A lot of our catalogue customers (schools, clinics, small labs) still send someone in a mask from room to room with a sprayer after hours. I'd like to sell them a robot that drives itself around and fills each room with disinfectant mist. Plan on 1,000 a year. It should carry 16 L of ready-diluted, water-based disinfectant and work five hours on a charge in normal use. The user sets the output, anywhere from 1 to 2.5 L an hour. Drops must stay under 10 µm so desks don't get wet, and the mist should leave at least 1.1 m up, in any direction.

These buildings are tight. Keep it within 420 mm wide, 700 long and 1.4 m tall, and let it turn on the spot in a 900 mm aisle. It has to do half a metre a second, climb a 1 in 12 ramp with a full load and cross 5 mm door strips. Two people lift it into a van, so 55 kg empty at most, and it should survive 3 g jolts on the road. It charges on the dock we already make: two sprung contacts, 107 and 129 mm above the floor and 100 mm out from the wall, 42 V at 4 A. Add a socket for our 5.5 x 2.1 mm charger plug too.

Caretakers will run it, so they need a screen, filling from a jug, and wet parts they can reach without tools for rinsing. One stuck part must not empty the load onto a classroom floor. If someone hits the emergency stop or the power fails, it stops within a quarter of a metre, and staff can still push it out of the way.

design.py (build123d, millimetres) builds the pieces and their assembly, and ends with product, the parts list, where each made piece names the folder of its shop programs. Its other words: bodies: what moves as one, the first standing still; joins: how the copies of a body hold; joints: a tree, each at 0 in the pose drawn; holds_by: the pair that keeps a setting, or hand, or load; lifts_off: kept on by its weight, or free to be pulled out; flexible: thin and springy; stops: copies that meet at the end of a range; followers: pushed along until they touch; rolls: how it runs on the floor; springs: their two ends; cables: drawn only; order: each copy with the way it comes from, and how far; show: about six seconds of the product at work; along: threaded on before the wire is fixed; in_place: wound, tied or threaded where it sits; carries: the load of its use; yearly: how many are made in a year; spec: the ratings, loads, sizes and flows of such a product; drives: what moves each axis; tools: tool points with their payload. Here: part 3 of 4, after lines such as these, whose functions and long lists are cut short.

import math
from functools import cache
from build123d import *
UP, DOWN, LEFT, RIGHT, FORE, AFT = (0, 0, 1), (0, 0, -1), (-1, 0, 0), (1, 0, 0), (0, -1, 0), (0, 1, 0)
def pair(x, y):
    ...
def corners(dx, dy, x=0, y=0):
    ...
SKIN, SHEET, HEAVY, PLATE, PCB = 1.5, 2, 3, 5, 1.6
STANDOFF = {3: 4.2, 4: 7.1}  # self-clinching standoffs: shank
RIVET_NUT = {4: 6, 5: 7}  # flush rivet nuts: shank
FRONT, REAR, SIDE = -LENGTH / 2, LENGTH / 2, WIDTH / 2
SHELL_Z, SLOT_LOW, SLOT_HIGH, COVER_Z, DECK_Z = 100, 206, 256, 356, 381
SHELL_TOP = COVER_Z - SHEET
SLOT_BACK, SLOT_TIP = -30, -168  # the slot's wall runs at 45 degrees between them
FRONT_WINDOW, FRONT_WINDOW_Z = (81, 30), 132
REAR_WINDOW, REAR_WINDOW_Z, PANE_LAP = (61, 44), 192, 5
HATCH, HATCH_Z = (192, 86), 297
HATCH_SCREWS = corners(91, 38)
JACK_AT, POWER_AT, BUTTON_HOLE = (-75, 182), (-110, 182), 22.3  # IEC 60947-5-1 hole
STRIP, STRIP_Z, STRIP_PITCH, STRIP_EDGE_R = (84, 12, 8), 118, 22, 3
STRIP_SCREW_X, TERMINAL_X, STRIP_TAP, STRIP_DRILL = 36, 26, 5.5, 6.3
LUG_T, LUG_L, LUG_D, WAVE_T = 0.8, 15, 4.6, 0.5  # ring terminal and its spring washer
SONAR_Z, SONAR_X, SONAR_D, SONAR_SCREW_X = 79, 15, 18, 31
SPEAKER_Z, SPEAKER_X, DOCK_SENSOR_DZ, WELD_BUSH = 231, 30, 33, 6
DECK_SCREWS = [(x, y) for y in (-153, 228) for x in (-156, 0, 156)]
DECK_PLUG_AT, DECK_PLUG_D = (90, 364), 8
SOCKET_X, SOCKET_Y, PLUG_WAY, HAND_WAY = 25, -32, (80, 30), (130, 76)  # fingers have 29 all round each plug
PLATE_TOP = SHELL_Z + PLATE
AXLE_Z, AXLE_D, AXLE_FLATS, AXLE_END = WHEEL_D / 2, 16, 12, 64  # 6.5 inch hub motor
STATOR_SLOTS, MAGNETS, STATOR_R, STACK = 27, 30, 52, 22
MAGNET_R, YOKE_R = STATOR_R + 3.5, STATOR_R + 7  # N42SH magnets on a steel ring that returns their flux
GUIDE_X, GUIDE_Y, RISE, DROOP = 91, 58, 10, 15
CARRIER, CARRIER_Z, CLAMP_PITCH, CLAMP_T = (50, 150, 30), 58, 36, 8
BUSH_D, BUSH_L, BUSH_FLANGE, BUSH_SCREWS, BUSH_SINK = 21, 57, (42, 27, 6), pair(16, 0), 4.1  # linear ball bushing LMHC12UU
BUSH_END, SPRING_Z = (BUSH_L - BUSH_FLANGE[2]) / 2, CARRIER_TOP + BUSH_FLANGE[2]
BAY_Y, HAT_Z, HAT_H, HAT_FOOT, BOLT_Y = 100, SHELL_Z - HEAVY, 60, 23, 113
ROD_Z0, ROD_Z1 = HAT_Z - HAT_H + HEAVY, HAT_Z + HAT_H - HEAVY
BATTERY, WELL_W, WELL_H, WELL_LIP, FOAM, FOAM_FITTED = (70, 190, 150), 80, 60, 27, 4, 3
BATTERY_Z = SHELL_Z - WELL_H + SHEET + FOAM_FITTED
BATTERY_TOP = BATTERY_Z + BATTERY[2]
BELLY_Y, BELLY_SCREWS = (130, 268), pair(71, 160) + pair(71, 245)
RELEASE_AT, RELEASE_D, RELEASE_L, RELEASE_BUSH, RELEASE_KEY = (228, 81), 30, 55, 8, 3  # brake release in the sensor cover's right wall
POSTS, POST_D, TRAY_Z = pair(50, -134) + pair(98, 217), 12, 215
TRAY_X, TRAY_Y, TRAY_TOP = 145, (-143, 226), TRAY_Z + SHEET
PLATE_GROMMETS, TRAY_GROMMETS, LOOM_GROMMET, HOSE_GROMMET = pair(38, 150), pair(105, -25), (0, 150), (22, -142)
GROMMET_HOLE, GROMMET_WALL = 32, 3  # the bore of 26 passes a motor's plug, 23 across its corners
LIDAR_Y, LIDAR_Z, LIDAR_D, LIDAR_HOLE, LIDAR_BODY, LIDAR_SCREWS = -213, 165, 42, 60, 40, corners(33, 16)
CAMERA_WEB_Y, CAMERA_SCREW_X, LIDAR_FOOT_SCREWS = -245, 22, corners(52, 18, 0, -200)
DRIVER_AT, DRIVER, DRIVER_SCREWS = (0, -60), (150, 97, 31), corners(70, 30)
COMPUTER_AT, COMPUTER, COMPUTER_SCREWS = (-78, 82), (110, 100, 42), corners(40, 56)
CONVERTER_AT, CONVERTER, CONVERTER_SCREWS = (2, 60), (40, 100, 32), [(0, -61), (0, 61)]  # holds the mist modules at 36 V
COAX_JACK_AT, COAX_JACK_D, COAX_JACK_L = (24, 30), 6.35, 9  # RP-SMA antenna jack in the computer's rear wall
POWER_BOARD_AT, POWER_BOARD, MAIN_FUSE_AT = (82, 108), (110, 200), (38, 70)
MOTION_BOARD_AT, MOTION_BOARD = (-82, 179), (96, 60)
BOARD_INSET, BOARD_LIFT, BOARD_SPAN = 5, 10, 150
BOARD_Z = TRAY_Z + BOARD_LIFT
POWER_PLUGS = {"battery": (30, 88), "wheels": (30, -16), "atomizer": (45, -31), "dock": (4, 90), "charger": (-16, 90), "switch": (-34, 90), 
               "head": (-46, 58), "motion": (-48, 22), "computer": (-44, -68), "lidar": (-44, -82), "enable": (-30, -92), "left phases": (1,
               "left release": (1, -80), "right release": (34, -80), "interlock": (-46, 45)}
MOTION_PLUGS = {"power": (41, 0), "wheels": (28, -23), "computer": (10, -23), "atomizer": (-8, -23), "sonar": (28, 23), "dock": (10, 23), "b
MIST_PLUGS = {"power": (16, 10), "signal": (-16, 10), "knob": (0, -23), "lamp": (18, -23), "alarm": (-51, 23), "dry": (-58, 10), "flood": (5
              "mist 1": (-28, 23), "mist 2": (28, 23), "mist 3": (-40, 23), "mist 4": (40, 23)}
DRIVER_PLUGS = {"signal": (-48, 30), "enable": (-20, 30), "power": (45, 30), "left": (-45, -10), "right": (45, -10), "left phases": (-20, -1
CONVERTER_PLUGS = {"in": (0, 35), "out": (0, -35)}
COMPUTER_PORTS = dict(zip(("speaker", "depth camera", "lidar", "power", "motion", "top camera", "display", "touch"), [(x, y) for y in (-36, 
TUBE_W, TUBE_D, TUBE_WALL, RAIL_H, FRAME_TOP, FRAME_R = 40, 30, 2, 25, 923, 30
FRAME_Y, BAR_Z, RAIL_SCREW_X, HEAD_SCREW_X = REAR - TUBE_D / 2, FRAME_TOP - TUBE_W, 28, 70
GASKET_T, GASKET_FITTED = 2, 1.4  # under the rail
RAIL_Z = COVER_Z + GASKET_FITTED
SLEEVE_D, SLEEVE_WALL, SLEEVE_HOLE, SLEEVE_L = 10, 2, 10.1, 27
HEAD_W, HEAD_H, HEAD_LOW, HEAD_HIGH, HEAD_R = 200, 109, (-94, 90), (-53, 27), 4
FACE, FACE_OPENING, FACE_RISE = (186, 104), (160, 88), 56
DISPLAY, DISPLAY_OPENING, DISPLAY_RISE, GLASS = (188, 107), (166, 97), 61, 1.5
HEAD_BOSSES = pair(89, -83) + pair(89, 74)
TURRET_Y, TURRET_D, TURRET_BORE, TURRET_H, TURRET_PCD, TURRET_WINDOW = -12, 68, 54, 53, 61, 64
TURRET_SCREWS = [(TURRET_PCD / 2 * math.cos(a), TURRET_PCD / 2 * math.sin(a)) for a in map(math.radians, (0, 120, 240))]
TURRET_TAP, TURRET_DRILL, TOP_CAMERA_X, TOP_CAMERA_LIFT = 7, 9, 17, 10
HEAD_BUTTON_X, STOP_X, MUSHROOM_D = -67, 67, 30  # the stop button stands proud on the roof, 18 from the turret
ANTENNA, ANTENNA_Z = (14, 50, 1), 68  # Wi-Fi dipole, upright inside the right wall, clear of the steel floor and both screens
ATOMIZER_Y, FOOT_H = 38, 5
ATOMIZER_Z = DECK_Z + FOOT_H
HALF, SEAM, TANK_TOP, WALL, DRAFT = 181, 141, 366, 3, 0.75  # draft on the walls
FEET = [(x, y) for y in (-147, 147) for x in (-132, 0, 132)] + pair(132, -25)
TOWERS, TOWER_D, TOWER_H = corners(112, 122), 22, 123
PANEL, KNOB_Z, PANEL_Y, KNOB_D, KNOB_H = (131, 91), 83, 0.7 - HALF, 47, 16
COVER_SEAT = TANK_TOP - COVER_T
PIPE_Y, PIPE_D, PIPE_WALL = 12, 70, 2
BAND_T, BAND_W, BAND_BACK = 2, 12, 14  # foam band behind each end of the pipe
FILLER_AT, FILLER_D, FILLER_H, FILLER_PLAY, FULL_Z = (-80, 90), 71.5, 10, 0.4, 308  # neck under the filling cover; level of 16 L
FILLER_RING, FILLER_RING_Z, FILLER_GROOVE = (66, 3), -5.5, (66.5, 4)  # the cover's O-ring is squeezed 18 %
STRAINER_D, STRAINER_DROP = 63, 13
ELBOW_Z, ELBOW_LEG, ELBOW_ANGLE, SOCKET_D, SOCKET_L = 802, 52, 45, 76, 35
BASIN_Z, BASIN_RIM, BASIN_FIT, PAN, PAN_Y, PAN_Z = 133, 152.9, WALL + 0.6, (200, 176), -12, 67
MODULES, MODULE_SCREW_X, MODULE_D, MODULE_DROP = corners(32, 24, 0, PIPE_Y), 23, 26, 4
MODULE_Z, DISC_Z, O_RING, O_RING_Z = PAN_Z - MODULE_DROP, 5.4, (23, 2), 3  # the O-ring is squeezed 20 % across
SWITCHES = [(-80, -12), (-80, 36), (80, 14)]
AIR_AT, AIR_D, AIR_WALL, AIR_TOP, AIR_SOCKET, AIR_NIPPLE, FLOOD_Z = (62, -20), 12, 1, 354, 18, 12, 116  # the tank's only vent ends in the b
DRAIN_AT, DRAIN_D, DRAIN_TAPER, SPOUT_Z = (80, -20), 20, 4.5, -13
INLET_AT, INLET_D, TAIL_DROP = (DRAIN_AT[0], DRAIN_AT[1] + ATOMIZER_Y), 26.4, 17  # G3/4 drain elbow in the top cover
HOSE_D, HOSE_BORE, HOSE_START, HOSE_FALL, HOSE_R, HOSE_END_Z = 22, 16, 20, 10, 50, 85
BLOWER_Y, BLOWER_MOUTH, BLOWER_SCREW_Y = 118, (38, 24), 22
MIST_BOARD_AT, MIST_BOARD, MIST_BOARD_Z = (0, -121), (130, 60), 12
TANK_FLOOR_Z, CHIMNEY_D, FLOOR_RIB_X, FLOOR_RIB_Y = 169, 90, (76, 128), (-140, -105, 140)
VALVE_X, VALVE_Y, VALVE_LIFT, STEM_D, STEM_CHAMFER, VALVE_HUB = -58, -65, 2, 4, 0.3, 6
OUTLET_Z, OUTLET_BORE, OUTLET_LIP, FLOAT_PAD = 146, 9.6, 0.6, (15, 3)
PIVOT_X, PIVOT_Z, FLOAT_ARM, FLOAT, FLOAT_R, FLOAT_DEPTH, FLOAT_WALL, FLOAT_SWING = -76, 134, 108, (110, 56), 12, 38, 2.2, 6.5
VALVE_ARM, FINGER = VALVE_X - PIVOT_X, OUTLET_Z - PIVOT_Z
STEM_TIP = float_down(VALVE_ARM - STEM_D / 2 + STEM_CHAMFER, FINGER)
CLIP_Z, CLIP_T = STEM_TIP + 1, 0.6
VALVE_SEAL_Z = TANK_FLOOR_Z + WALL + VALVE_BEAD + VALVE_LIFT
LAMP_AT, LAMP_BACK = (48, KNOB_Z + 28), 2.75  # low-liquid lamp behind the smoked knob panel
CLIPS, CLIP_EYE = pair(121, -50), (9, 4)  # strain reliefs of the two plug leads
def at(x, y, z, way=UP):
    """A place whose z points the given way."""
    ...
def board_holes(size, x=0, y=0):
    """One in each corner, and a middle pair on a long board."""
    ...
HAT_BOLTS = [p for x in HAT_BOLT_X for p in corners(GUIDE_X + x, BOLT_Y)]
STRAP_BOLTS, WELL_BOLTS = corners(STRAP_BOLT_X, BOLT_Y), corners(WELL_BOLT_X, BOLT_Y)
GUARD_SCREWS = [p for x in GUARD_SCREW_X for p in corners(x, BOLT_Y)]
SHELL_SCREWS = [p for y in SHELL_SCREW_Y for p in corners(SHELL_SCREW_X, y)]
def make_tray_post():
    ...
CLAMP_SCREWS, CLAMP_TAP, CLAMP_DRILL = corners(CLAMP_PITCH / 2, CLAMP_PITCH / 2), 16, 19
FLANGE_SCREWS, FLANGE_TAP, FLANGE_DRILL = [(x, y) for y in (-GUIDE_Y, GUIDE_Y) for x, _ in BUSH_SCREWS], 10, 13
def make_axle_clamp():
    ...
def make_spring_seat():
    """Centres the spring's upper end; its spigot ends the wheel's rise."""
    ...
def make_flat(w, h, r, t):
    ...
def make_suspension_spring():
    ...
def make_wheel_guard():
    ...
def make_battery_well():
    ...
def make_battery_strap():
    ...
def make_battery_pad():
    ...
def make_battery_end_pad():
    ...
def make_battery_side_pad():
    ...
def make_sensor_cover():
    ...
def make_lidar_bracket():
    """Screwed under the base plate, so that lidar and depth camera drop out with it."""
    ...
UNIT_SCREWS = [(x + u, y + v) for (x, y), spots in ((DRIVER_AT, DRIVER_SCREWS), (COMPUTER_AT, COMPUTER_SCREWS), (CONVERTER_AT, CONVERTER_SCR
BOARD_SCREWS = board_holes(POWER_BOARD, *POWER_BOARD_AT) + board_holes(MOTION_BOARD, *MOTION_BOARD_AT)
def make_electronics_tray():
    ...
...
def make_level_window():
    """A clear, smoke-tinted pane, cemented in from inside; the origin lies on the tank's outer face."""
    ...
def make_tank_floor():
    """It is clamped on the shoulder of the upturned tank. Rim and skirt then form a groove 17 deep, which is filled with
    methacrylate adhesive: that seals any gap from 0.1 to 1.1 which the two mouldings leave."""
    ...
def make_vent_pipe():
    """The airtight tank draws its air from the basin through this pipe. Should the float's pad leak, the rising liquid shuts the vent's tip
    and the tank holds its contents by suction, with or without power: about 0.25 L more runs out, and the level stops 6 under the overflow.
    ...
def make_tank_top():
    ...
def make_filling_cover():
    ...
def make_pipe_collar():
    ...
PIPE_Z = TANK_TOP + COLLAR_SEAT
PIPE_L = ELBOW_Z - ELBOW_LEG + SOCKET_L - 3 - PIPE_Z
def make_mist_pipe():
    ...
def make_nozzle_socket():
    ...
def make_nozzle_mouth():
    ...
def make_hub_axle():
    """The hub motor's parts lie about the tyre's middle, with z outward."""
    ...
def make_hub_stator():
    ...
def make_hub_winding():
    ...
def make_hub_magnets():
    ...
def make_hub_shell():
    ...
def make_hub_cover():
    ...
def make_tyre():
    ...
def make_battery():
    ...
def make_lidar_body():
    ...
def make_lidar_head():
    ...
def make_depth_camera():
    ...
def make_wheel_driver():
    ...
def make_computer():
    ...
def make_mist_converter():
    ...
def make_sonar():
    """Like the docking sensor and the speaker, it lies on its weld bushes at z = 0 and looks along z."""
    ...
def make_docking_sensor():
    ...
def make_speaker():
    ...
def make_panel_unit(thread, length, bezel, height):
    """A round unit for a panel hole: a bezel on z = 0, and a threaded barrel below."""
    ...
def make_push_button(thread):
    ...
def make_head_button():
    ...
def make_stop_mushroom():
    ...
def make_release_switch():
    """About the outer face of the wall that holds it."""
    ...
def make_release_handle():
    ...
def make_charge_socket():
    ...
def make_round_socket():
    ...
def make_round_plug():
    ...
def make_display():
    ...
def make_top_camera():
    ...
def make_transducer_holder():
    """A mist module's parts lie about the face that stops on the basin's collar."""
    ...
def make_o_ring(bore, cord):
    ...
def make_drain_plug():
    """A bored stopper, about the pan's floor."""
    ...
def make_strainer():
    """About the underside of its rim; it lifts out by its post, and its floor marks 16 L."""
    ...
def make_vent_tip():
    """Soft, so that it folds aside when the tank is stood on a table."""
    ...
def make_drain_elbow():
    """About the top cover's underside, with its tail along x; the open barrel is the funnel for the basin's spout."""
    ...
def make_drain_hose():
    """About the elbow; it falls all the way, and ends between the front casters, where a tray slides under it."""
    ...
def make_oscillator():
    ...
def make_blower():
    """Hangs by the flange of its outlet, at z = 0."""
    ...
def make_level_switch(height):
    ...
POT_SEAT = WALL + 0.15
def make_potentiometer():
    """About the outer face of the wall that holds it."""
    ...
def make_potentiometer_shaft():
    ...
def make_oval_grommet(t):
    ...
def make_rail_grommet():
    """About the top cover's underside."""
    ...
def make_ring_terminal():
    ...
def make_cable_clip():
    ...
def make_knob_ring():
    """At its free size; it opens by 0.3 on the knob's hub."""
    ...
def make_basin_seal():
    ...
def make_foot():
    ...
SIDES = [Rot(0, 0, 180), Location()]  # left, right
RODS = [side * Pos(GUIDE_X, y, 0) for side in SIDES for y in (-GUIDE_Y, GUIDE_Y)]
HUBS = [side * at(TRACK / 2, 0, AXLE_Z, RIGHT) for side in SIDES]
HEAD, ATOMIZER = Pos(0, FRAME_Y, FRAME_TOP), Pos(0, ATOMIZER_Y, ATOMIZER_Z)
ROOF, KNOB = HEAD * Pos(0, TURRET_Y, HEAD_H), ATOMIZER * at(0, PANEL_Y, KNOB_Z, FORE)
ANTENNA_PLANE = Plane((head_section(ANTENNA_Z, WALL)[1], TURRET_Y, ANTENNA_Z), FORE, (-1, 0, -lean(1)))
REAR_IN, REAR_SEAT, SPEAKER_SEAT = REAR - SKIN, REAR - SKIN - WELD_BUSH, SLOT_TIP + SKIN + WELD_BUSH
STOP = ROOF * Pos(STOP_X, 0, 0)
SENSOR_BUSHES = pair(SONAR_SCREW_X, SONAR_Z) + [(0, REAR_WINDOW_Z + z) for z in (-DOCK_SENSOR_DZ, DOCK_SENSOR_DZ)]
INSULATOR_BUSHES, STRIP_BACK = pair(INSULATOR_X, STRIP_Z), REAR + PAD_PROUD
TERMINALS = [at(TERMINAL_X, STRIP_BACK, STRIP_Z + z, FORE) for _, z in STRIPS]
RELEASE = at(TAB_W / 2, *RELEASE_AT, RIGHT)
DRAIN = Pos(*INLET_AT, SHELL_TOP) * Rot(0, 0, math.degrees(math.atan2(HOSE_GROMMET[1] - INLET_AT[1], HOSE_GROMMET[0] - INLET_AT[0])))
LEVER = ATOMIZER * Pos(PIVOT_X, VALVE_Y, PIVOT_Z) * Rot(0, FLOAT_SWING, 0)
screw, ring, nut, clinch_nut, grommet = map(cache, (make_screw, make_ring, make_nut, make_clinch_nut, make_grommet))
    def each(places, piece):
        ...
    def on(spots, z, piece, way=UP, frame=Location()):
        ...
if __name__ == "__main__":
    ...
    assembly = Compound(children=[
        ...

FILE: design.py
        *each([side * Pos(GUIDE_X + x, y, SPRING_Z - BUSH_SINK) for side in SIDES for x, y in FLANGE_SCREWS], screw("ISO4762", 4, 10)),  # Bush screw
        *each([rod * Pos(0, 0, SPRING_Z) for rod in RODS], make_suspension_spring()),  # Suspension spring
        *each([rod * at(0, 0, ROD_Z1, DOWN) for rod in RODS], make_spring_seat()),  # Spring seat
        *each([side * Pos(GUIDE_X, 0, AXLE_Z + AXLE_FLATS / 2) for side in SIDES], make_axle_clamp()),  # Axle clamp
        *each([side * Pos(GUIDE_X + x, y, AXLE_Z + AXLE_FLATS / 2 + CLAMP_T) for side in SIDES for x, y in CLAMP_SCREWS], screw("ISO4762", 6, 20)),  # Clamp screw
        *each(HUBS, make_hub_axle()),  # Hub axle
        *each(HUBS, make_hub_stator()),  # Hub stator
        *each(HUBS, make_hub_winding()),  # Hub winding
        *each([hub * Pos(0, 0, -3 - PCB) for hub in HUBS], ring(64, 26, PCB)),  # Hub encoder
        *each(HUBS, make_hub_magnets()),  # Hub magnets
        *each([hub * Pos(0, 0, -STACK / 2) for hub in HUBS], ring(2 * YOKE_R, 2 * MAGNET_R, STACK)),  # Hub yoke
        *each(HUBS, make_hub_shell()),  # Hub shell
        *each(HUBS, make_hub_cover()),  # Hub cover
        *each([hub * Pos(0, 0, z) for hub in HUBS for z in (-21, 8)], ring(20.4, 15, 9)),  # Hub inner ring
        *each([hub * Pos(0, 0, z) for hub in HUBS for z in (-21, 8)], ring(32, 20.5, 9)),  # Hub outer ring
        *each(HUBS, make_tyre()),  # Tyre
        *on(HAT_BOLTS, HAT_Z - HEAVY, screw("ISO7380", 5, 12), DOWN),  # Chassis bolt
        *each([side * Pos(0, 0, SHELL_Z) for side in SIDES], make_wheel_guard()),  # Wheel guard
        *on(GUARD_SCREWS, SHELL_Z - SHEET, screw("ISO7380", 5, 8), DOWN),  # Guard screw
        at(0, 0, SHELL_Z, DOWN) * make_battery_well(),  # Battery well-1
        *each([Pos(0, 0, BATTERY_Z - FOAM_FITTED), Pos(0, 0, BATTERY_TOP + FOAM_FITTED - FOAM)], make_battery_pad()),  # Battery pad
        *each([side * at(0, BAY_Y - SHEET, SHELL_Z - WELL_H / 2, FORE) for side in SIDES], make_battery_end_pad()),  # Battery end pad
        *each([side * at(WELL_W / 2 - SHEET, 0, BATTERY_Z + 13, LEFT) for side in SIDES], make_battery_side_pad()),  # Battery side pad
        *on(WELL_BOLTS, SHELL_Z - SHEET, screw("ISO7380", 5, 8), DOWN),  # Well screw
        *on(STRAP_BOLTS, PLATE_TOP + SHEET, screw("ISO7380", 5, 8)),  # Strap screw
        Pos(0, 0, BATTERY_Z) * make_battery(),  # Battery-1
        Pos(0, 0, PLATE_TOP) * make_battery_strap(),  # Battery strap-1
        *on([*PLATE_GROMMETS, HOSE_GROMMET], SHELL_Z, grommet(GROMMET_HOLE, PLATE)),  # Plate grommet
        *on(POSTS, PLATE_TOP, make_tray_post()),  # Tray post
        *each([at(x, y, z, way) for z, way in ((SHELL_Z, DOWN), (TRAY_TOP, UP)) for x, y in POSTS], screw("ISO7380", 5, 12)),  # Post screw
        Pos(0, 0, SHELL_Z) * make_lidar_bracket(),  # Lidar bracket-1
        *on(LIDAR_FOOT_SCREWS, SHELL_Z - HEAVY, screw("ISO7380", 5, 8), DOWN),  # Lidar bracket screw
        Pos(0, LIDAR_Y, LIDAR_Z) * make_lidar_body(),  # Lidar body-1
        Pos(0, LIDAR_Y, LIDAR_Z + LIDAR_BODY) * make_lidar_head(),  # Lidar head-1
        *on(LIDAR_SCREWS, LIDAR_Z + 3, screw("ISO7380", 3, 6), frame=Pos(0, LIDAR_Y, 0)),  # Lidar screw
        at(0, CAMERA_WEB_Y, FRONT_WINDOW_Z, FORE) * make_depth_camera(),  # Depth camera-1
        *[at(x, CAMERA_WEB_Y + HEAVY, z, AFT) * screw("ISO7380", 3, 8) for x, z in pair(CAMERA_SCREW_X, FRONT_WINDOW_Z)],  # Depth camera screw

        Location() * make_left_panel(),  # Left panel-1
        Location() * make_right_panel(),  # Right panel-1
        Location() * make_rear_panel(),  # Rear panel-1
        Location() * make_lower_nose(),  # Lower nose-1
        Location() * make_upper_nose(),  # Upper nose-1
        Pos(0, 0, SLOT_LOW - SKIN) * make_slot_floor(),  # Slot floor-1
        Location() * make_slot_wall(),  # Slot wall-1
        *each([Pos(x, y, PLATE_TOP) * SIDES[x > 0] for x, y in SHELL_SCREWS], make_shell_bracket()),  # Shell bracket
        *on(SHELL_SCREWS, PLATE_TOP + SHEET, clinch_nut(5)),  # Shell nut
        *on(SHELL_SCREWS, SHELL_Z, screw("ISO7380", 5, 12), DOWN),  # Shell screw
        *on(COVER_SCREWS, SHELL_TOP - SKIN, clinch_nut(4), DOWN),  # Cover nut
        *on(pair(RAIL_SCREW_X, FRAME_Y), SHELL_TOP - SKIN, clinch_nut(5), DOWN),  # Rail nut
        at(0, REAR_IN, HATCH_Z, FORE) * make_hatch_frame(),  # Hatch frame-1
        at(0, REAR, HATCH_Z, FORE) * make_hatch(),  # Hatch-1
        *[at(x, REAR, HATCH_Z + z, AFT) * screw("ISO7380", 3, 6) for x, z in HATCH_SCREWS],  # Hatch screw
        *each([at(x, REAR_IN, z, FORE) for x, z in SENSOR_BUSHES + INSULATOR_BUSHES] + [at(x, SLOT_TIP + SKIN, z, AFT) for x, z in pair(SPEAKER_X, SPEAKER_Z)], ring(6, 3, WELD_BUSH)),  # Weld bush

        STOP * make_panel_unit(22, 38, 29, 8),  # Stop switch-1
        STOP * Pos(0, 0, 8) * make_stop_mushroom(),  # Stop button-1
        at(POWER_AT[0], REAR, POWER_AT[1], AFT) * make_push_button(22),  # Power button-1
        *each([STOP * at(0, 0, -WALL, DOWN), at(POWER_AT[0], REAR_IN, POWER_AT[1], FORE), RELEASE], nut(22, 27, 4)),  # Button nut
        at(JACK_AT[0], REAR, JACK_AT[1], AFT) * make_charge_socket(),  # Charge socket-1
        at(JACK_AT[0], REAR_IN, JACK_AT[1], FORE) * nut(8, 13, 4),  # Charge socket nut-1
        at(0, REAR_SEAT, STRIP_Z, AFT) * make_contact_insulator(),  # Contact insulator-1
        *[at(x, REAR_SEAT - INSULATOR_T, z, FORE) * screw("ISO7380", 3, 6) for x, z in INSULATOR_BUSHES],  # Insulator screw
        *each([at(0, STRIP_BACK, STRIP_Z + z, AFT) for _, z in STRIPS], make_charging_strip()),  # Charging strip
        *each([at(x, STRIP_BACK - INSULATOR_T, z, FORE) for x, z in corners(STRIP_SCREW_X, STRIP_PITCH / 2, 0, STRIP_Z)], screw("ISO7380", 3, 6)),  # Strip screw
        *each(TERMINALS, make_ring_terminal()),  # Ring terminal
        *each([place * Pos(0, 0, LUG_T) for place in TERMINALS], ring(7, 3.2, WAVE_T)),  # Terminal washer
        *each([place * Pos(0, 0, LUG_T + WAVE_T) for place in TERMINALS], screw("ISO7380", 3, 6)),  # Terminal screw
        at(0, REAR_SEAT, SONAR_Z, AFT) * make_sonar(),  # Sonar-1
        at(0, REAR_SEAT, REAR_WINDOW_Z, AFT) * make_docking_sensor(),  # Docking sensor-1
        *[at(x, REAR_SEAT - PCB, z, FORE) * screw("ISO7380", 3, 6) for x, z in SENSOR_BUSHES],  # Sensor screw
        at(0, SPEAKER_SEAT, SPEAKER_Z, FORE) * make_speaker(),  # Speaker-1
        *[at(x, SPEAKER_SEAT + PCB, z, AFT) * screw("ISO7380", 3, 6) for x, z in pair(SPEAKER_X, SPEAKER_Z)],  # Speaker screw
        at(0, FRONT + SKIN, FRONT_WINDOW_Z, AFT) * make_front_window(),  # Front window-1
        at(0, REAR_IN, REAR_WINDOW_Z, FORE) * make_rear_window(),  # Rear window-1
        Pos(0, 0, SHELL_Z) * make_sensor_cover(),  # Sensor cover-1
        *on(BELLY_SCREWS, SHELL_Z - SKIN, screw("ISO7380", 5, 8), DOWN),  # Sensor cover screw
        RELEASE * make_release_switch(),  # Release switch-1
        RELEASE * Pos(0, 0, RELEASE_BUSH) * make_release_handle(),  # Release handle-1

        Pos(0, 0, TRAY_Z) * make_electronics_tray(),  # Electronics tray-1
        *on(UNIT_SCREWS, TRAY_Z, clinch_nut(4), DOWN),  # Tray nut
        *on(BOARD_SCREWS, TRAY_Z, ring(STANDOFF[3], 3, BOARD_LIFT)),  # Board standoff
        *on(TRAY_GROMMETS, TRAY_Z, grommet(GROMMET_HOLE, SHEET)),  # Tray grommet
        Pos(*LOOM_GROMMET, TRAY_Z) * grommet(GROMMET_HOLE, SHEET),  # Loom grommet-1
        Pos(*DRIVER_AT, TRAY_TOP) * make_wheel_driver(),  # Wheel driver-1
        Pos(*COMPUTER_AT, TRAY_TOP) * make_computer(),  # Computer-1
        Pos(*CONVERTER_AT, TRAY_TOP) * make_mist_converter(),  # Mist converter-1
        *on(UNIT_SCREWS, TRAY_TOP + 3, screw("ISO7380", 4, 8)),  # Unit screw
        Pos(*POWER_BOARD_AT, BOARD_Z) * make_power_board(),  # Power board-1
        Pos(*MOTION_BOARD_AT, BOARD_Z) * make_motion_board(),  # Motion board-1
        *on(BOARD_SCREWS, BOARD_Z + PCB, screw("ISO7380", 3, 6)),  # Board screw
        Pos(0, 0, SHELL_TOP) * make_top_cover(),  # Top cover-1
        *on(COVER_SCREWS, COVER_Z, screw("ISO4762", 4, 8)),  # Cover screw
        *on(DECK_SCREWS, SHELL_TOP, ring(STANDOFF[4], 4, DECK_Z - COVER_Z)),  # Deck standoff
        Pos(SOCKET_X, SOCKET_Y, COVER_Z) * make_round_socket(),  # Round socket-1
        Pos(-SOCKET_X, SOCKET_Y, COVER_Z) * make_round_socket(),  # Signal socket-1
        *on(pair(SOCKET_X, SOCKET_Y), SHELL_TOP, nut(16, 19, 3), DOWN),  # Socket nut
        Pos(SOCKET_X, SOCKET_Y, COVER_Z + 7) * make_round_plug(),  # Round plug-1
        Pos(-SOCKET_X, SOCKET_Y, COVER_Z + 7) * make_round_plug(),  # Signal plug-1
        DRAIN * make_drain_elbow(),  # Drain elbow-1
        DRAIN * Pos(0, 0, SHEET) * nut(INLET_D, 32, 7),  # Drain nut-1
        DRAIN * make_drain_hose(),  # Drain hose-1
        DRAIN * at(HOSE_START + 6, 0, -TAIL_DROP, RIGHT) * ring(HOSE_D + 0.8, HOSE_D - 0.6, 7),  # Hose clamp-1
        Pos(0, 0, COVER_Z) * make_deck(),  # Deck-1
        at(-SIDE, *DECK_PLUG_AT, LEFT) * make_panel_unit(DECK_PLUG_D + 0.2, 4, 11, 1),  # Blanking plug-1
        *on(DECK_SCREWS, DECK_Z, screw("ISO7380", 4, 8)),  # Deck screw

        *each([Pos(x, FRAME_Y, COVER_Z) * SIDES[x > 0] for x, _ in pair(SIDE - TUBE_W / 2, 0)], make_outer_upright()),  # Outer upright
        Pos(0, FRAME_Y, RAIL_Z + RAIL_H) * make_centre_upright(),  # Centre upright-1
        Pos(0, FRAME_Y, RAIL_Z + RAIL_H / 2) * make_bottom_rail(),  # Bottom rail-1
        *on(pair(RAIL_SCREW_X, FRAME_Y), COVER_Z, make_rail_sleeve()),  # Rail sleeve
        Pos(0, FRAME_Y, RAIL_Z - GASKET_T) * make_rail_gasket(),  # Rail gasket-1
        Pos(0, FRAME_Y, BAR_Z + TUBE_W / 2) * make_top_bar(),  # Top bar-1
        *each([Pos(x, FRAME_Y, FRAME_TOP - FRAME_R) * SIDES[x > 0] for x, _ in pair(SIDE - FRAME_R, 0)], make_corner_cap()),  # Corner cap
        Pos(-SIDE, 0, 0) * make_left_foot_bracket(),  # Left foot bracket-1
        Pos(SIDE, 0, 0) * make_right_foot_bracket(),  # Right foot bracket-1
        *[at(x, y, z, way) * ring(RIVET_NUT[4], 4, 11) for x, way in ((-SIDE, RIGHT), (SIDE, LEFT)) for y, z in GUSSET_SCREWS],  # Foot rivet nut
        *[at(way[0] * (SIDE + HEAVY), y, z, way) * screw("ISO10642", 4, 12) for way in (LEFT, RIGHT) for y, z in GUSSET_SCREWS],  # Foot screw
        *on(pair(RAIL_SCREW_X, FRAME_Y), COVER_Z + SLEEVE_L, screw("ISO7380", 5, 35)),  # Rail screw

        *on(pair(HEAD_SCREW_X, 0), 0, ring(RIVET_NUT[5], 5, 13), DOWN, HEAD),  # Head rivet nut
        HEAD * make_head_floor(),  # Head floor-1
        HEAD * Pos(0, 0, -TUBE_WALL) * make_oval_grommet(TUBE_WALL + SHEET),  # Head grommet-1
        Pos(0, FRAME_Y, SHELL_TOP) * make_rail_grommet(),  # Rail grommet-1
        *on(pair(HEAD_SCREW_X, 0), SHEET, screw("ISO7380", 5, 12), UP, HEAD),  # Head floor screw
        HEAD * make_head_housing(),  # Head housing-1
        *on(HEAD_BOSSES, 0, screw("TAPPING", 3.5, 13), DOWN, HEAD),  # Head screw
        HEAD * DISPLAY_PLANE.location * make_display(),  # Display-1
        HEAD * FACE_PLANE.offset(-GLASS).location * make_face_panel(),  # Face panel-1
        HEAD * FACE_PLANE.offset(-GLASS - 3).location * make_flat(FACE_OPENING[0] - 3, FACE_OPENING[1] - 3, 1, 3),  # Backlight-1
        HEAD * ANTENNA_PLANE.location * make_flat(*ANTENNA[:2], 1, ANTENNA[2]),  # Antenna-1
        ROOF * make_camera_turret(),  # Camera turret-1
        *on(TURRET_SCREWS, -WALL, screw("ISO7380", 3, 8), DOWN, ROOF),  # Turret screw
        ROOF * Pos(0, 0, TURRET_H - GLASS) * make_turret_window(),  # Turret window-1
        ROOF * Pos(0, 0, TOP_CAMERA_LIFT) * make_top_camera(),  # Top camera-1
        *on(pair(TOP_CAMERA_X, 0), TOP_CAMERA_LIFT + PCB, screw("TAPPING", 2.9, 9.5), UP, ROOF),  # Top camera screw
        ROOF * Pos(HEAD_BUTTON_X, 0, 0) * make_head_button(),  # Head button-1
        ROOF * at(HEAD_BUTTON_X, 0, -WALL, DOWN) * nut(19, 22, 3),  # Head button nut-1

        ATOMIZER * make_atomizer_housing(),  # Atomizer housing-1
        *on(FEET, 0, make_foot(), UP, ATOMIZER),  # Foot
        ATOMIZER * Pos(*MIST_BOARD_AT, MIST_BOARD_Z) * make_mist_board(),  # Mist board-1
        *on(board_holes(MIST_BOARD, *MIST_BOARD_AT), MIST_BOARD_Z + PCB, screw("TAPPING", 2.9, 9.5), UP, ATOMIZER),  # Mist board screw
        KNOB * make_knob_panel(),  # Knob panel-1
        KNOB * make_potentiometer(),  # Potentiometer-1
        KNOB * make_potentiometer_shaft(),  # Potentiometer shaft-1
        KNOB * nut(7, 10, 2),  # Potentiometer nut-1
        KNOB * Pos(0, 0, 2) * make_knob(),  # Knob-1
        KNOB * Pos(0, 0, 5.5) * make_knob_ring(),  # Knob ring-1
        ATOMIZER * at(LAMP_AT[0], PANEL_Y + LAMP_BACK, LAMP_AT[1], AFT) * make_panel_unit(5, LAMP_BACK - 0.2, 5.8, 1),  # Warning lamp-1
        *each([ATOMIZER * Pos(x, y, MIST_BOARD_Z) * SIDES[x > 0] for x, y in CLIPS], make_cable_clip()),  # Cable clip
        *on(CLIPS, MIST_BOARD_Z + 1.5, screw("TAPPING", 2.9, 9.5), UP, ATOMIZER),  # Clip screw
        ATOMIZER * make_mist_basin(),  # Mist basin-1
        ATOMIZER * make_basin_seal(),  # Basin seal-1
        *on(TOWERS, TOWER_H - WALL, screw("TAPPING", 3.5, 13), DOWN, ATOMIZER),  # Basin screw
        *on(MODULES, MODULE_Z + O_RING_Z, make_o_ring(*O_RING), UP, ATOMIZER),  # Module seal
        *on(MODULES, MODULE_Z, make_transducer_holder(), UP, ATOMIZER),  # Transducer holder
        *on(MODULES, MODULE_Z + DISC_Z, ring(20, 0, 1.2), UP, ATOMIZER),  # Piezo disc
        *on(MODULES, MODULE_Z, make_oscillator(), UP, ATOMIZER),  # Oscillator
        *on(MODULE_SCREWS, MODULE_Z - 3, screw("TAPPING", 2.9, 9.5), DOWN, ATOMIZER),  # Module screw
        ATOMIZER * Pos(0, BLOWER_Y, BASIN_Z) * make_blower(),  # Blower-1
        *on(BLOWER_SCREWS, BASIN_Z - 3, screw("TAPPING", 2.9, 9.5), DOWN, ATOMIZER),  # Blower screw
        ATOMIZER * Pos(*SWITCHES[0], PAN_FLOOR) * make_level_switch(28),  # Alarm switch-1
        ATOMIZER * Pos(*SWITCHES[1], PAN_FLOOR) * make_level_switch(20),  # Dry switch-1
        ATOMIZER * Pos(*SWITCHES[2], PAN_FLOOR) * make_level_switch(FLOOD_Z - PAN_FLOOR),  # Flood switch-1
        *on(SWITCHES, PAN_Z, nut(8, 13, 4), DOWN, ATOMIZER),  # Switch nut
        ATOMIZER * Pos(*DRAIN_AT, PAN_FLOOR) * make_drain_plug(),  # Drain plug-1
        ATOMIZER * Pos(*DRAIN_AT, STOPPER_Z) * make_overflow_pipe(),  # Overflow pipe-1
        LEVER * make_float(),  # Float-1
        LEVER * Pos(FLOAT_ARM, 0, 0) * make_float_lid(),  # Float lid-1
        LEVER * Pos(VALVE_ARM, 0, FINGER - FLOAT_PAD[1]) * make_float_pad(),  # Float pad-1
        ATOMIZER * make_tank(),  # Tank-1
        ATOMIZER * LEVEL_PLANE.location * make_level_window(),  # Level window-1
        ATOMIZER * make_tank_floor(),  # Tank floor-1
        ATOMIZER * Pos(VALVE_X, VALVE_Y, STEM_TIP) * make_valve_stem(),  # Valve stem-1
        ATOMIZER * Pos(VALVE_X, VALVE_Y, VALVE_SEAL_Z) * make_valve_seal(),  # Valve seal-1
        ATOMIZER * Pos(VALVE_X, VALVE_Y, CLIP_Z + CLIP_T) * make_valve_spring(),  # Valve spring-1
        ATOMIZER * Pos(VALVE_X, VALVE_Y, CLIP_Z) * ring(7, GROOVE_D, CLIP_T),  # Valve clip-1
        ATOMIZER * Pos(*AIR_AT, TANK_FLOOR_Z + WALL) * make_vent_pipe(),  # Vent pipe-1
        ATOMIZER * Pos(*AIR_AT, FLOOD_Z) * make_vent_tip(),  # Vent tip-1
        ATOMIZER * make_tank_top(),  # Tank top-1
        ATOMIZER * Pos(*FILLER_AT, COVER_SEAT - STRAINER_DROP) * make_strainer(),  # Strainer-1
        ATOMIZER * Pos(0, 0, COVER_SEAT) * make_filling_cover(),  # Filling cover-1
        ATOMIZER * Pos(*FILLER_AT, COVER_SEAT + FILLER_RING_Z) * make_o_ring(*FILLER_RING),  # Cover seal-1
        ATOMIZER * Pos(0, PIPE_Y, TANK_TOP) * make_pipe_collar(),  # Pipe collar-1
        ATOMIZER * Pos(0, PIPE_Y, PIPE_Z) * make_mist_pipe(),  # Mist pipe-1
        *each([ATOMIZER * Pos(0, PIPE_Y, PIPE_Z + z) for z in (BAND_BACK, PIPE_L - BAND_BACK - BAND_W)], ring(PIPE_D + 2 * BAND_T, PIPE_D, BAND_W)),  # Pipe seal
        ATOMIZER * Pos(0, PIPE_Y, ELBOW_Z) * make_nozzle_socket(),  # Nozzle socket-1
        ATOMIZER * Pos(0, PIPE_Y, ELBOW_Z) * Rot(ELBOW_ANGLE, 180, 0) * make_nozzle_mouth(),  # Nozzle mouth-1
    ])


# ---------------------------------------------------------------- cables

RED_LEAD, BLACK_LEAD, GREY_LEAD = "#c0281e plastic", "black rubber", "#8a8d92 plastic"
MAIN_CORE, CORE, POWER_LEAD, DATA_LEAD, THIN_LEAD, MOTOR_LEAD = 4.2, 3.6, 5, 3.9, 3, 6  # in mm2: 1 x 4, 1 x 2.5, 2 x 0.75 or 9 x 0.14, up to 5 x 0.14, up to 3 x 0.25, 3 x 1 (with encoder cores) or 4 x 0.75
COAX = 2.8  # 50 ohm, low loss
MOTOR_LANE_X, SLACK_Y, SLACK_Z = 46, 150, 8


def lead(d, finish, *path, start="frame"):
    """A cable along straight runs, with each corner rounded to four diameters."""
    path = [Vector(p) for p in path]
    ways = [(b - a).normalized() for a, b in zip(path, path[1:])]
    through = [[start, list(path[0]), list(ways[0])]]
    for before, corner, after, a, b in zip(path, path[1:], path[2:], ways, ways[1:]):
        room = min((corner - end).length * (0.95 if end in (path[0], path[-1]) else 0.49) for end in (before, after))
        reach = min(4 * d * math.tan(math.radians(a.get_angle(b)) / 2), room)
        through += [["frame", list(corner - a * reach), list(a)], ["frame", list(corner + b * reach), list(b)]]
    return {"d": d, "finish": finish, "through": through + [["frame", list(path[-1]), list(ways[-1])]]}


def sockets(centre, z, places):
    """Finds a unit's socket by name; dx picks one of its poles."""
    return lambda name, dx=0: (centre[0] + places[name][0] + dx, centre[1] + places[name][1], z)


def over(a, b, z):
    """From one point to another by way of the height z."""
    return a, (*a[:2], z), (*b[:2], z), b


def in_atomizer(x, y, z):
    return x, y + ATOMIZER_Y, z + ATOMIZER_Z


def in_head(x, y, z):
    return x, y + FRAME_Y, z + FRAME_TOP


def in_clip(side, dy):
    x, y = CLIPS[1]
    return in_atomizer(side * (x + CLIP_EYE[0]), y + dy, MIST_BOARD_Z + CLIP_EYE[1])


def with_slack(spot, z, lane, name):
    """From a unit under the basin to the mist board, by way of a loop on the housing's floor."""
    x, y, _ = plug = on_mist(name)
    loop = [(*spot, z), (*spot, SLACK_Z + 6), (spot[0] - math.copysign(14, lane), SLACK_Y - spot[1] / 8, SLACK_Z), (lane, SLACK_Y - spot[1] / 8, SLACK_Z), (lane, -20, SLACK_Z), (lane, -60, 34)]
    return *(in_atomizer(*p) for p in loop), (x, y, ATOMIZER_Z + 34), plug


def in_loom(dx, dy, z):
    return LOOM_GROMMET[0] + dx, LOOM_GROMMET[1] + dy, z


on_power = sockets(POWER_BOARD_AT, BOARD_Z + PCB, POWER_PLUGS)
on_motion = sockets(MOTION_BOARD_AT, BOARD_Z + PCB, MOTION_PLUGS)
on_mist = sockets(in_atomizer(*MIST_BOARD_AT, 0), ATOMIZER_Z + MIST_BOARD_Z + PCB, MIST_PLUGS)
on_driver = sockets(DRIVER_AT, TRAY_TOP + DRIVER[2] - 4, DRIVER_PLUGS)
on_computer = sockets(COMPUTER_AT, TRAY_TOP + COMPUTER[2] - 4, COMPUTER_PORTS)
on_converter = sockets(CONVERTER_AT, TRAY_TOP + CONVERTER[2] - 4, CONVERTER_PLUGS)
FRONT_WAY, REAR_WAY = TRAY_Y[0] + 12, TRAY_Y[1] + 14  # where cables rise past the tray
DISPLAY_BACK, FACE_BACK = DISPLAY_PLANE.offset(-GLASS - 12).origin, FACE_PLANE.offset(-GLASS - 3).origin
POLES, LUG_Y = ((1, RED_LEAD), (-1, BLACK_LEAD)), STRIP_BACK - LUG_D / 2 - 0.2
HEAD_LANE = {"button": -9, "display": -4.5, "touch": 0.5, "head": 4.5, "top camera": 8.5}  # side by side in the centre upright
COAX_LANE, STOP_LANE, ANTENNA_FEED = (3, -4), (8, -4), ANTENNA_PLANE.offset(ANTENNA[2]).origin  # in front of them
COAX_JACK = (COMPUTER_AT[0] + COAX_JACK_AT[0], COMPUTER_AT[1] + COMPUTER[1] / 2 + COAX_JACK_L, TRAY_TOP + COAX_JACK_AT[1])

CABLES = [
    *(lead(MAIN_CORE, colour, *over((28 * s, 70, BATTERY_TOP), (28 * s, 112, 165), BATTERY_TOP + 13), *over(in_loom(4 * s, -7, 165), on_power("battery", 3.6 * s), 272 - 3 * s)) for s, colour in POLES),
    *(lead(MAIN_CORE, colour, *over(on_power("wheels", 3.6 * s), on_driver("power", 3.6 * s), 309)) for s, colour in POLES),
    *(lead(CORE, colour, (TERMINAL_X - LUG_L, LUG_Y, STRIP_Z + s * STRIP_PITCH / 2), (-2, LUG_Y, STRIP_Z + s * STRIP_PITCH / 2),
           *over((-2, REAR_WAY + 3 * s, STRIP_Z + s * STRIP_PITCH / 2), on_power("dock", 2.5 * s), 262 + 3 * s)) for s, colour in POLES),
    *(lead(MOTOR_LEAD, BLACK_LEAD, (s * (AXLE_END + 3), 0, AXLE_Z), (s * MOTOR_LANE_X, 0, AXLE_Z), (s * MOTOR_LANE_X, BAY_Y, 74), (*low, 72), (*low, 185),
           *over((*high, 185), on_driver(side), 285), start=f"{side} carrier") for s, side, low, high in zip((-1, 1), ("left", "right"), PLATE_GROMMETS, TRAY_GROMMETS)),
    *(lead(MOTOR_LEAD, BLACK_LEAD, *over(on_power(name), on_driver(name), z)) for name, z in (("left phases", 268), ("right phases", 294))),
    *(lead(d, colour, *over((x, REAR_WAY, RELEASE_AT[1] + 9), on_power(name), z))
      for d, colour, x, name, z in ((THIN_LEAD, RED_LEAD, 12, "interlock", 296), (MOTOR_LEAD, BLACK_LEAD, 24, "left release", 302), (MOTOR_LEAD, BLACK_LEAD, 34, "right release", 302))),
    lead(THIN_LEAD, RED_LEAD, *over(on_power("enable"), on_driver("enable"), 262)),
    lead(POWER_LEAD, BLACK_LEAD, (POWER_AT[0], REAR - 28, POWER_AT[1]), (POWER_AT[0], 165, POWER_AT[1]), *over(in_loom(-7, 1, POWER_AT[1]), on_power("switch"), 284)),
    lead(POWER_LEAD, BLACK_LEAD, (JACK_AT[0], REAR - 13, JACK_AT[1]), (JACK_AT[0], 200, JACK_AT[1]), *over(in_loom(0, 7, JACK_AT[1]), on_power("charger"), 292)),
    lead(POWER_LEAD, BLACK_LEAD, *over(on_power("computer"), on_computer("power"), 285)),
    lead(POWER_LEAD, GREY_LEAD, *over(on_power("motion"), on_motion("power"), 302)),
    lead(DATA_LEAD, GREY_LEAD, *over(on_motion("wheels"), on_driver("signal"), 296)),
    lead(DATA_LEAD, GREY_LEAD, *over(on_motion("computer"), on_computer("motion"), 280)),
    lead(DATA_LEAD, GREY_LEAD, (-15, REAR_SEAT - PCB, SONAR_Z), *over((-15, REAR_WAY - 4, SONAR_Z), on_motion("sonar"), 258)),
    lead(DATA_LEAD, GREY_LEAD, (-15, REAR_SEAT - PCB, REAR_WINDOW_Z), *over((-15, REAR_WAY + 3, REAR_WINDOW_Z), on_motion("dock"), 266)),
    lead(DATA_LEAD, GREY_LEAD, (0, LIDAR_Y + 25, LIDAR_Z + 15), *over((0, FRONT_WAY, LIDAR_Z + 15), on_computer("lidar"), 305)),
    lead(THIN_LEAD, BLACK_LEAD, (6, LIDAR_Y + 25, LIDAR_Z + 15), *over((6, FRONT_WAY, LIDAR_Z + 15), on_power("lidar"), 278)),
    lead(DATA_LEAD, GREY_LEAD, (0, CAMERA_WEB_Y, FRONT_WINDOW_Z), (0, LIDAR_Y, FRONT_WINDOW_Z), *over((-10, FRONT_WAY, FRONT_WINDOW_Z), on_computer("depth camera"), 311)),
    lead(THIN_LEAD, BLACK_LEAD, (-20, SPEAKER_SEAT + PCB, SPEAKER_Z), *over((-20, FRONT_WAY, SPEAKER_Z), on_computer("speaker"), 303)),
    lead(POWER_LEAD, BLACK_LEAD, *over(on_power("atomizer"), on_converter("in"), 272)),
    lead(POWER_LEAD, BLACK_LEAD, *over(on_converter("out"), (SOCKET_X, SOCKET_Y, COVER_Z - 12), 315)),
    lead(DATA_LEAD, GREY_LEAD, *over(on_motion("atomizer"), (-SOCKET_X, SOCKET_Y, COVER_Z - 12), 320)),
    # Up the centre upright to the head
    *(lead(d, colour, *over(source(name), in_head(HEAD_LANE[name], 0, 21), 310), in_head(HEAD_LANE[name], DISPLAY_BACK.Y, DISPLAY_BACK.Z))
      for d, colour, source, name in ((POWER_LEAD, GREY_LEAD, on_computer, "display"), (DATA_LEAD, GREY_LEAD, on_computer, "touch"), (THIN_LEAD, BLACK_LEAD, on_power, "head"))),
    lead(DATA_LEAD, GREY_LEAD, *over(on_computer("top camera"), in_head(HEAD_LANE["top camera"], 0, 35), 327), in_head(0, TURRET_Y, 80), in_head(0, TURRET_Y, HEAD_H + TOP_CAMERA_LIFT)),
    lead(THIN_LEAD, GREY_LEAD, *over(on_motion("button"), in_head(HEAD_LANE["button"], 0, 25), 290), in_head(HEAD_BUTTON_X, TURRET_Y, 55), in_head(HEAD_BUTTON_X, TURRET_Y, HEAD_H - 28)),
    lead(COAX, BLACK_LEAD, COAX_JACK, *over((COAX_JACK[0], COAX_JACK[1] + 25, COAX_JACK[2]), in_head(*COAX_LANE, 18), 334), in_head(60, TURRET_Y, ANTENNA_Z), in_head(*ANTENNA_FEED)),
    lead(THIN_LEAD, RED_LEAD, *over(on_power("stop"), in_head(*STOP_LANE, 16), 336), in_head(STOP_X, TURRET_Y - 8, 58), in_head(STOP_X, TURRET_Y - 8, HEAD_H - 38)),
    lead(THIN_LEAD, BLACK_LEAD, in_head(30, DISPLAY_BACK.Y, DISPLAY_BACK.Z), in_head(30, 0, 22), in_head(30, FACE_BACK.Y, FACE_BACK.Z)),

    # In the atomizer. The plug leads pull out 350, so that it stands on its back on the deck while they are plugged;
    # the basin's leads are 400 long or more, so that it stands on edge beside the open housing while they are.
    *(lead(POWER_LEAD, colour, *over((s * SOCKET_X, SOCKET_Y, COVER_Z + 35), in_clip(s, -10), ATOMIZER_Z + 54)[:3], *over(in_clip(s, 0), in_clip(s, 100), ATOMIZER_Z + 54)[2:], in_clip(s, -35),
           *over(in_atomizer(s * 85, -95, 54), on_mist(name), ATOMIZER_Z + 54)[1:]) for s, colour, name in ((1, BLACK_LEAD, "power"), (-1, GREY_LEAD, "signal"))),
    lead(THIN_LEAD, RED_LEAD, *over(in_atomizer(LAMP_AT[0], PANEL_Y + LAMP_BACK + 1, LAMP_AT[1]), on_mist("lamp"), ATOMIZER_Z + LAMP_AT[1])[1:]),
    *(lead(THIN_LEAD, RED_LEAD, *with_slack(spot, MODULE_Z - PCB - 26, lane, f"mist {n}")) for n, (spot, lane) in enumerate(zip(MODULES, (-52, 52, -57, 57)), 1)),
    *(lead(THIN_LEAD, GREY_LEAD, *with_slack(spot, PAN_FLOOR - 12, lane, name)) for spot, lane, name in zip(SWITCHES, (-92, -97, 97), ("alarm", "dry", "flood"))),
    lead(THIN_LEAD, BLACK_LEAD, *(in_atomizer(*p) for p in ((-18, BLOWER_Y, BASIN_Z - 82.5), (-18, BLOWER_Y, 28), (-18, SLACK_Y + 10, 28))),
         *over(in_atomizer(-86, SLACK_Y + 10, 28), on_mist("blower"), ATOMIZER_Z + 28)[1:]),
    lead(THIN_LEAD, GREY_LEAD, *over(in_atomizer(0, PANEL_Y + POT_SEAT + 9, KNOB_Z), on_mist("knob"), ATOMIZER_Z + KNOB_Z)[1:]),
]


# ---------------------------------------------------------------- product

def names(piece, *numbers):
    """The copies 1 to n of a piece, or those from one number to another."""
    first, last = numbers if len(numbers) > 1 else (1, *numbers)
    return [f"{piece}-{n}" for n in range(first, last + 1)]


def made(material, finish, *pieces, **more):
    return {p: {"folder": p.lower().replace(" ", "_"), "material": material, "finish": finish, **more} for p in pieces}


def standard(size, *pieces, **more):
    return {p: {"bought": size, **more} for p in pieces}


def unit(name, material, finish, grams, *threads):
    return {"bought": name, "material": material, "finish": finish, "grams": grams, **({"threads": list(threads)} if threads else {})}


def thread(male, d, pitch, z0, z1, x=0):
    return {"male": male, "d": d, "pitch": pitch, "from": [x, 0, z0], "to": [x, 0, z1]}


def put(copies, way=None, travel=30):
    copies = [copies] if isinstance(copies, str) else copies
    return {"put": copies, "from": way, "travel": travel} if way else {"put": copies}


def group(name, *steps):
    return {"group": name, "steps": list(steps)}


def joined(how, host, copies):
    return [[copy, host, how] for copy in copies]


def hub_fixed(n):
    return [f"Hub {part}-{n}" for part in ("axle", "stator", "winding", "encoder")] + names("Hub inner ring", 2 * n - 1, 2 * n)


def hub_turning(n):
    return [f"Hub {part}-{n}" for part in ("shell", "yoke", "magnets", "cover")] + [f"Tyre-{n}"] + names("Hub outer ring", 2 * n - 1, 2 * n)


def drive_steps(n, side):
    """The rods go into the ball bushings first, so that the carrier sets their pitch while their screws are tightened."""
    two, four = (2 * n - 1, 2 * n), (4 * n - 3, 4 * n)
    return [group(f"{side} drive", put(f"Wheel carrier-{n}"), put(names("Guide bush", *two), UP, 50), put(names("Bush screw", *four), UP, 50),
                  put(hub_fixed(n) + hub_turning(n), UP, 60), put(f"Axle clamp-{n}", UP, 50), put(names("Clamp screw", *four), UP),
                  put(names("Guide rod", *two), UP, 130), put(names("Droop stop", *two), DOWN, 50), put(names("Bump stop", *two), UP, 70),
                  put(f"Suspension bracket-{two[0]}", DOWN, 110), put(names("Rod screw", *two), DOWN, 50),
                  put(names("Suspension spring", *two), UP, 90), put(names("Spring seat", *two), UP, 60),
                  put(f"Suspension bracket-{two[1]}", UP, 80), put(names("Rod screw", two[0] + 4, two[1] + 4), UP)),
            put(f"@{side} drive", DOWN, 170)]


WHITE, BLACK, ZINC = "#e9ebee paint", "black paint", "zinc steel"
WHITE_PLASTIC, BLACK_PLASTIC, DARK_PLASTIC, GREY_PLASTIC, GREEN_BOARD = "#f3f3f4 plastic", "black plastic", "#2b2c2e plastic", "#8e9196 plastic", "#1f7a45 plastic"
HUB_MOTOR = "6.5 inch brushless hub motor 36 V 5 A, 5 N m, with Hall sensors and 4096-count encoder"
CASTER = "swivel plate caster 65 x 32, 100 high, 40 kg"
LIDAR = "lidar 20 m, 10 Hz, 12 V 3 W, with scan motor"
STOP_SWITCH = "emergency stop switch 22 mm, latching, 1 NC, 10 A"
RELEASE_SWITCH = "rotary cam switch 22 mm, on-off, 5 poles, 10 A, IP65"
POT = "rotary potentiometer 10 k, 300 degrees, 6 mm flatted shaft"
MIST_MODULE = "ultrasonic mist module 1.7 MHz, 36 V 30 W, 750 mL/h"
WELL_PADS = ["Battery pad-1", *names("Battery end pad", 2), *names("Battery side pad", 2)]
WHEELS = {1: "left", 2: "right"}
CORNERS = {1: "front left", 2: "front right", 3: "rear left", 4: "rear right"}

product = {
    "name": "Mobile ultrasonic disinfection robot, 16 L",
    "yearly": 1000,
    "pieces": {
        **made("mild steel S235", BLACK, "Base plate", "Suspension bracket", "Lidar bracket"),
        **made("structural steel S355", ZINC, "Axle clamp"),
        **made("steel DC01", BLACK, "Wheel guard", "Battery well", "Battery strap", "Sensor cover"),
        **made("steel DC01", WHITE, "Left panel", "Right panel", "Rear panel", "Lower nose", "Upper nose", "Slot floor", "Slot wall", "Shell bracket",
               "Hatch frame", "Hatch", "Top cover", "Deck", "Head floor"),
        **made("mild steel S235", WHITE, "Outer upright", "Centre upright", "Bottom rail", "Rail sleeve", "Top bar", "Corner cap", "Left foot bracket", "Right foot bracket"),
        **made("aluminium 5052-H32", "aluminium", "Electronics tray"),
        **made("aluminium 6061-T6", "aluminium", "Wheel carrier", "Tray post"),
        **made("aluminium 6061-T6", WHITE, "Camera turret"),
        **made("hardened shaft steel", "chrome", "Guide rod"),
        **made("acetal (POM)", WHITE_PLASTIC, "Spring seat"),
        **made("spring steel", "blackened steel", "Suspension spring"),
        **made("stainless steel 316", "stainless steel", "Valve stem", "Valve spring"),
        **made("rubber NR", "black rubber", "Bump stop", "Droop stop"),
        **made("silicone", "black rubber", "Valve seal", "Float pad"),
        **made("foam", "black foam", "Battery pad", "Battery end pad", "Battery side pad"),
        **made("foam", "light grey foam", "Rail gasket"),
        **made("brass C360", "brass", "Charging strip"),
        **made("acrylic", DARK_PLASTIC, "Front window", "Rear window", "Turret window", "Knob panel", "Level window"),  # transparent, with a smoke tint
        **made("acrylic", "#c8f6f8 plastic", "Face panel"),
        **made("ABS V0", BLACK_PLASTIC, "Contact insulator"),
        **made("ABS", WHITE_PLASTIC, "Head housing", "Atomizer housing", "Tank", "Tank floor", "Pipe collar", "Nozzle socket", "Nozzle mouth", "Knob"),
        **made("ABS", GREY_PLASTIC, "Mist basin"),
        **made("ABS", "#3c3d40 plastic", "Tank top", "Filling cover"),
        **made("PVC", WHITE_PLASTIC, "Mist pipe", "Overflow pipe", "Vent pipe"),
        **made("PP", WHITE_PLASTIC, "Float", "Float lid"),
        **made("FR4", GREEN_BOARD, "Power board", "Motion board", "Mist board"),

        "Hub axle": unit(HUB_MOTOR, "steel", "blackened steel", 105),
        "Hub stator": unit(HUB_MOTOR, "electrical steel M400-50A", "steel", 600),
        "Hub winding": unit(HUB_MOTOR, "copper", "copper", 300),
        "Hub encoder": unit(HUB_MOTOR, "FR4", GREEN_BOARD, 10),
        "Hub magnets": unit(HUB_MOTOR, "steel", "nickel", 160),
        "Hub yoke": unit(HUB_MOTOR, "steel", "steel", 215),
        "Hub shell": unit(HUB_MOTOR, "aluminium", BLACK, 245),
        "Hub cover": unit(HUB_MOTOR, "aluminium", BLACK, 110),
        "Hub inner ring": unit(HUB_MOTOR, "steel", "steel", 9),
        "Hub outer ring": unit(HUB_MOTOR, "steel", "steel", 21),
        "Tyre": unit(HUB_MOTOR, "rubber", "black rubber", 425),
        "Guide bush": unit("sealed linear ball bushing LMHC12UU, 12 x 21 x 57, with centre flange", "bearing steel 100Cr6", "steel", 105),
        "Caster plate": unit(CASTER, "steel", "blackened steel", 170),
        "Caster fork": unit(CASTER, "PA6-GF30", BLACK_PLASTIC, 100),
        "Caster wheel": unit(CASTER, "PA6", BLACK_PLASTIC, 95),
        "Battery": unit("lithium-ion battery pack 36 V 28 Ah, 10S8P, with 40 A protection board and thermistor", "PVC", "#2a62b8 plastic", 4500),
        "Lidar body": unit(LIDAR, "aluminium", BLACK_PLASTIC, 140),
        "Lidar head": unit(LIDAR, "PC", BLACK_PLASTIC, 45),
        "Depth camera": unit("depth camera, USB, 5 V 2 W", "aluminium", BLACK_PLASTIC, 60, *(thread(False, 3, 0.5, 0, 7, x) for x, _ in pair(CAMERA_SCREW_X, 0))),
        "Wheel driver": unit("two-channel hub motor driver 24 to 48 V, 15 A a channel, CAN, with enable input and phase terminals", "aluminium", BLACK, 430),
        "Computer": unit("fanless navigation computer with Wi-Fi, 12 V 15 W", "aluminium", "dark grey paint", 620),
        "Mist converter": unit("buck-boost DC converter, 28 to 48 V in, 36 V 5 A out, common minus, with inrush limiter", "aluminium", "aluminium", 250),
        "Antenna": unit("self-adhesive Wi-Fi dipole antenna 2.4 and 5 GHz, on a 1.2 m coaxial lead with RP-SMA plug", "FR4", BLACK_PLASTIC, 2),
        "Sonar": unit("ultrasonic distance sensor 40 kHz, 5 V", "FR4", "aluminium", 12),
        "Docking sensor": unit("infrared docking sensor, 5 V", "FR4", GREEN_BOARD, 12),
        "Speaker": unit("speaker 8 ohm 3 W", "ABS", BLACK_PLASTIC, 30),
        "Stop switch": unit(STOP_SWITCH, "PA6", BLACK_PLASTIC, 35, thread(True, 22, 1, 0, -38)),
        "Stop button": unit(STOP_SWITCH, "PA6", "#c8202a plastic", 10),
        "Release switch": unit(RELEASE_SWITCH, "PA6", BLACK_PLASTIC, 60, thread(True, 22, 1, RELEASE_BUSH, -SKIN)),
        "Release handle": unit(RELEASE_SWITCH, "PA6", BLACK_PLASTIC, 4),
        "Power button": unit("latching push button switch 22 mm, 48 V 5 A", "stainless steel", "#dcdde0 paint", 30, thread(True, 22, 1, 0, -28)),
        "Head button": unit("lit push button switch 19 mm, 12 V", "PC", "#4f9a3c plastic", 15, thread(True, 19, 1, 0, -28)),
        "Button nut": unit("panel nut M22 x 1", "brass", "nickel", 8, thread(False, 22, 1, 0, 4)),
        "Head button nut": unit("panel nut M19 x 1", "brass", "nickel", 4, thread(False, 19, 1, 0, 3)),
        "Socket nut": unit("panel nut M16 x 1", "brass", "nickel", 3, thread(False, 16, 1, 0, 3)),
        "Potentiometer nut": unit("panel nut, 7 mm bush", "brass", "nickel", 1, thread(False, 7, 0.75, 0, 2)),
        "Round socket": unit("M16 keyed panel socket, IP67 with gasket, 2 poles, 7 A", "zinc", "nickel", 12, thread(True, 16, 1, 0, -12)),
        "Round plug": unit("M16 keyed cable plug, IP67, 2 poles, 7 A", "zinc", "nickel", 16),
        "Signal socket": unit("M16 keyed panel socket, IP67 with gasket, 3 poles", "zinc", "nickel", 12, thread(True, 16, 1, 0, -12)),
        "Signal plug": unit("M16 keyed cable plug, IP67, 3 poles", "zinc", "nickel", 16),
        "Ring terminal": unit("crimp ring terminal DIN 46234 3-2.5", "copper", "nickel", 1),
        "Cable clip": unit("nylon P-clip for a 5 mm cable", "PA6", WHITE_PLASTIC, 0.5),
        "Knob ring": {**unit("spring clip ring for a slit 10 mm hub", "spring steel", ZINC, 0.5), "flexible": True},
        "Warning lamp": unit("flat-top red LED 5 mm with resistor, 12 V 12 mA, with leads", "acrylic", "#c8202a plastic", 0.3),
        "Display": unit("7 inch touch display 1024 x 600 with cover glass, HDMI and USB touch, 12 V 4 W", "glass", "#101012 plastic", 240),
        "Backlight": unit("LED backlight panel 12 V 1 W", "acrylic", WHITE_PLASTIC, 45),
        "Top camera": unit("infrared positioning camera, USB, 5 V 1 W", "FR4", BLACK_PLASTIC, 25),
        "Potentiometer": unit(POT, "zinc", ZINC, 8, thread(True, 7, 0.75, 3.5, -POT_SEAT)),
        "Potentiometer shaft": unit(POT, "aluminium", "aluminium", 2),
        "Transducer holder": unit(MIST_MODULE, "stainless steel 316", "stainless steel", 75),
        "Piezo disc": unit(MIST_MODULE, "ceramic", "#d8d2c0 plastic", 3),
        "Oscillator": unit(MIST_MODULE, "FR4", GREEN_BOARD, 15),
        "Blower": unit("moisture-proof blower fan 75 x 30, 12 V 4 W", "PBT-GF30", BLACK_PLASTIC, 90),
        "Alarm switch": unit("reed float level switch, stem 36, with seal", "PP", WHITE_PLASTIC, 9, thread(True, 8, 1.25, 0, -12)),
        "Dry switch": unit("reed float level switch, stem 28, with seal", "PP", WHITE_PLASTIC, 8, thread(True, 8, 1.25, 0, -12)),
        "Flood switch": unit("reed float level switch, stem 54, with seal", "PP", WHITE_PLASTIC, 10, thread(True, 8, 1.25, 0, -12)),
        "Strainer": unit("PP filler strainer basket 63 with rim 70, mesh 0.2", "PP", WHITE_PLASTIC, 12),
        "Vent tip": unit("silicone tube 12 x 15, 40 Shore A", "silicone", "white rubber", 4),
        "Pipe seal": unit("soft self-adhesive EPDM foam tape 12 x 2", "foam", "black foam", 1),
        "Basin seal": unit("soft self-adhesive EPDM foam tape 3 x 3", "foam", "black foam", 2),
        "Head grommet": unit("oval rubber grommet 34 x 20 x 4", "rubber", "black rubber", 3),
        "Rail grommet": unit("oval EPDM sleeve grommet 34 x 16 x 2, neck 10", "rubber EPDM", "black rubber", 4),
        "Drain plug": unit("tapered EPDM stopper for a 20 mm hole, bored 11", "rubber EPDM", "black rubber", 7),
        "Drain elbow": unit("PP bulkhead elbow G3/4 with 16 mm hose tail and seal", "PP", BLACK_PLASTIC, 17, thread(True, INLET_D, 1.814, 0, DECK_Z - SHELL_TOP)),
        "Drain nut": unit("PP back nut G3/4", "PP", BLACK_PLASTIC, 3, thread(False, INLET_D, 1.814, 0, 7)),
        "Drain hose": unit("EPDM hose 16 x 22", "rubber EPDM", "black rubber", 85),
        "Hose clamp": unit("stepless ear hose clamp 22.6 x 7", "stainless steel", "stainless steel", 3),
        "Blanking plug": unit("rubber blanking plug 8", "rubber", "black rubber", 1),
        "Plate grommet": unit("rubber grommet 32 x 5", "rubber", "black rubber", 5),
        "Tray grommet": unit("rubber grommet 32 x 2", "rubber", "black rubber", 4),
        "Loom grommet": unit("rubber grommet 32 x 2", "rubber", "black rubber", 4),
        "Weld bush": unit("weld stud with inner thread M3, ISO 13918 IT 6 x 6", "mild steel S235", WHITE, 1, thread(False, 3, 0.5, WELD_BUSH, 0)),
        "Foot rivet nut": unit("flush rivet nut M4", "steel", ZINC, 1, thread(False, 4, 0.7, 0, 11)),
        "Head rivet nut": unit("flush rivet nut M5", "steel", ZINC, 2, thread(False, 5, 0.8, 0, 13)),
        **standard("JACK 5.5x2.1", "Charge socket", finish="nickel"),
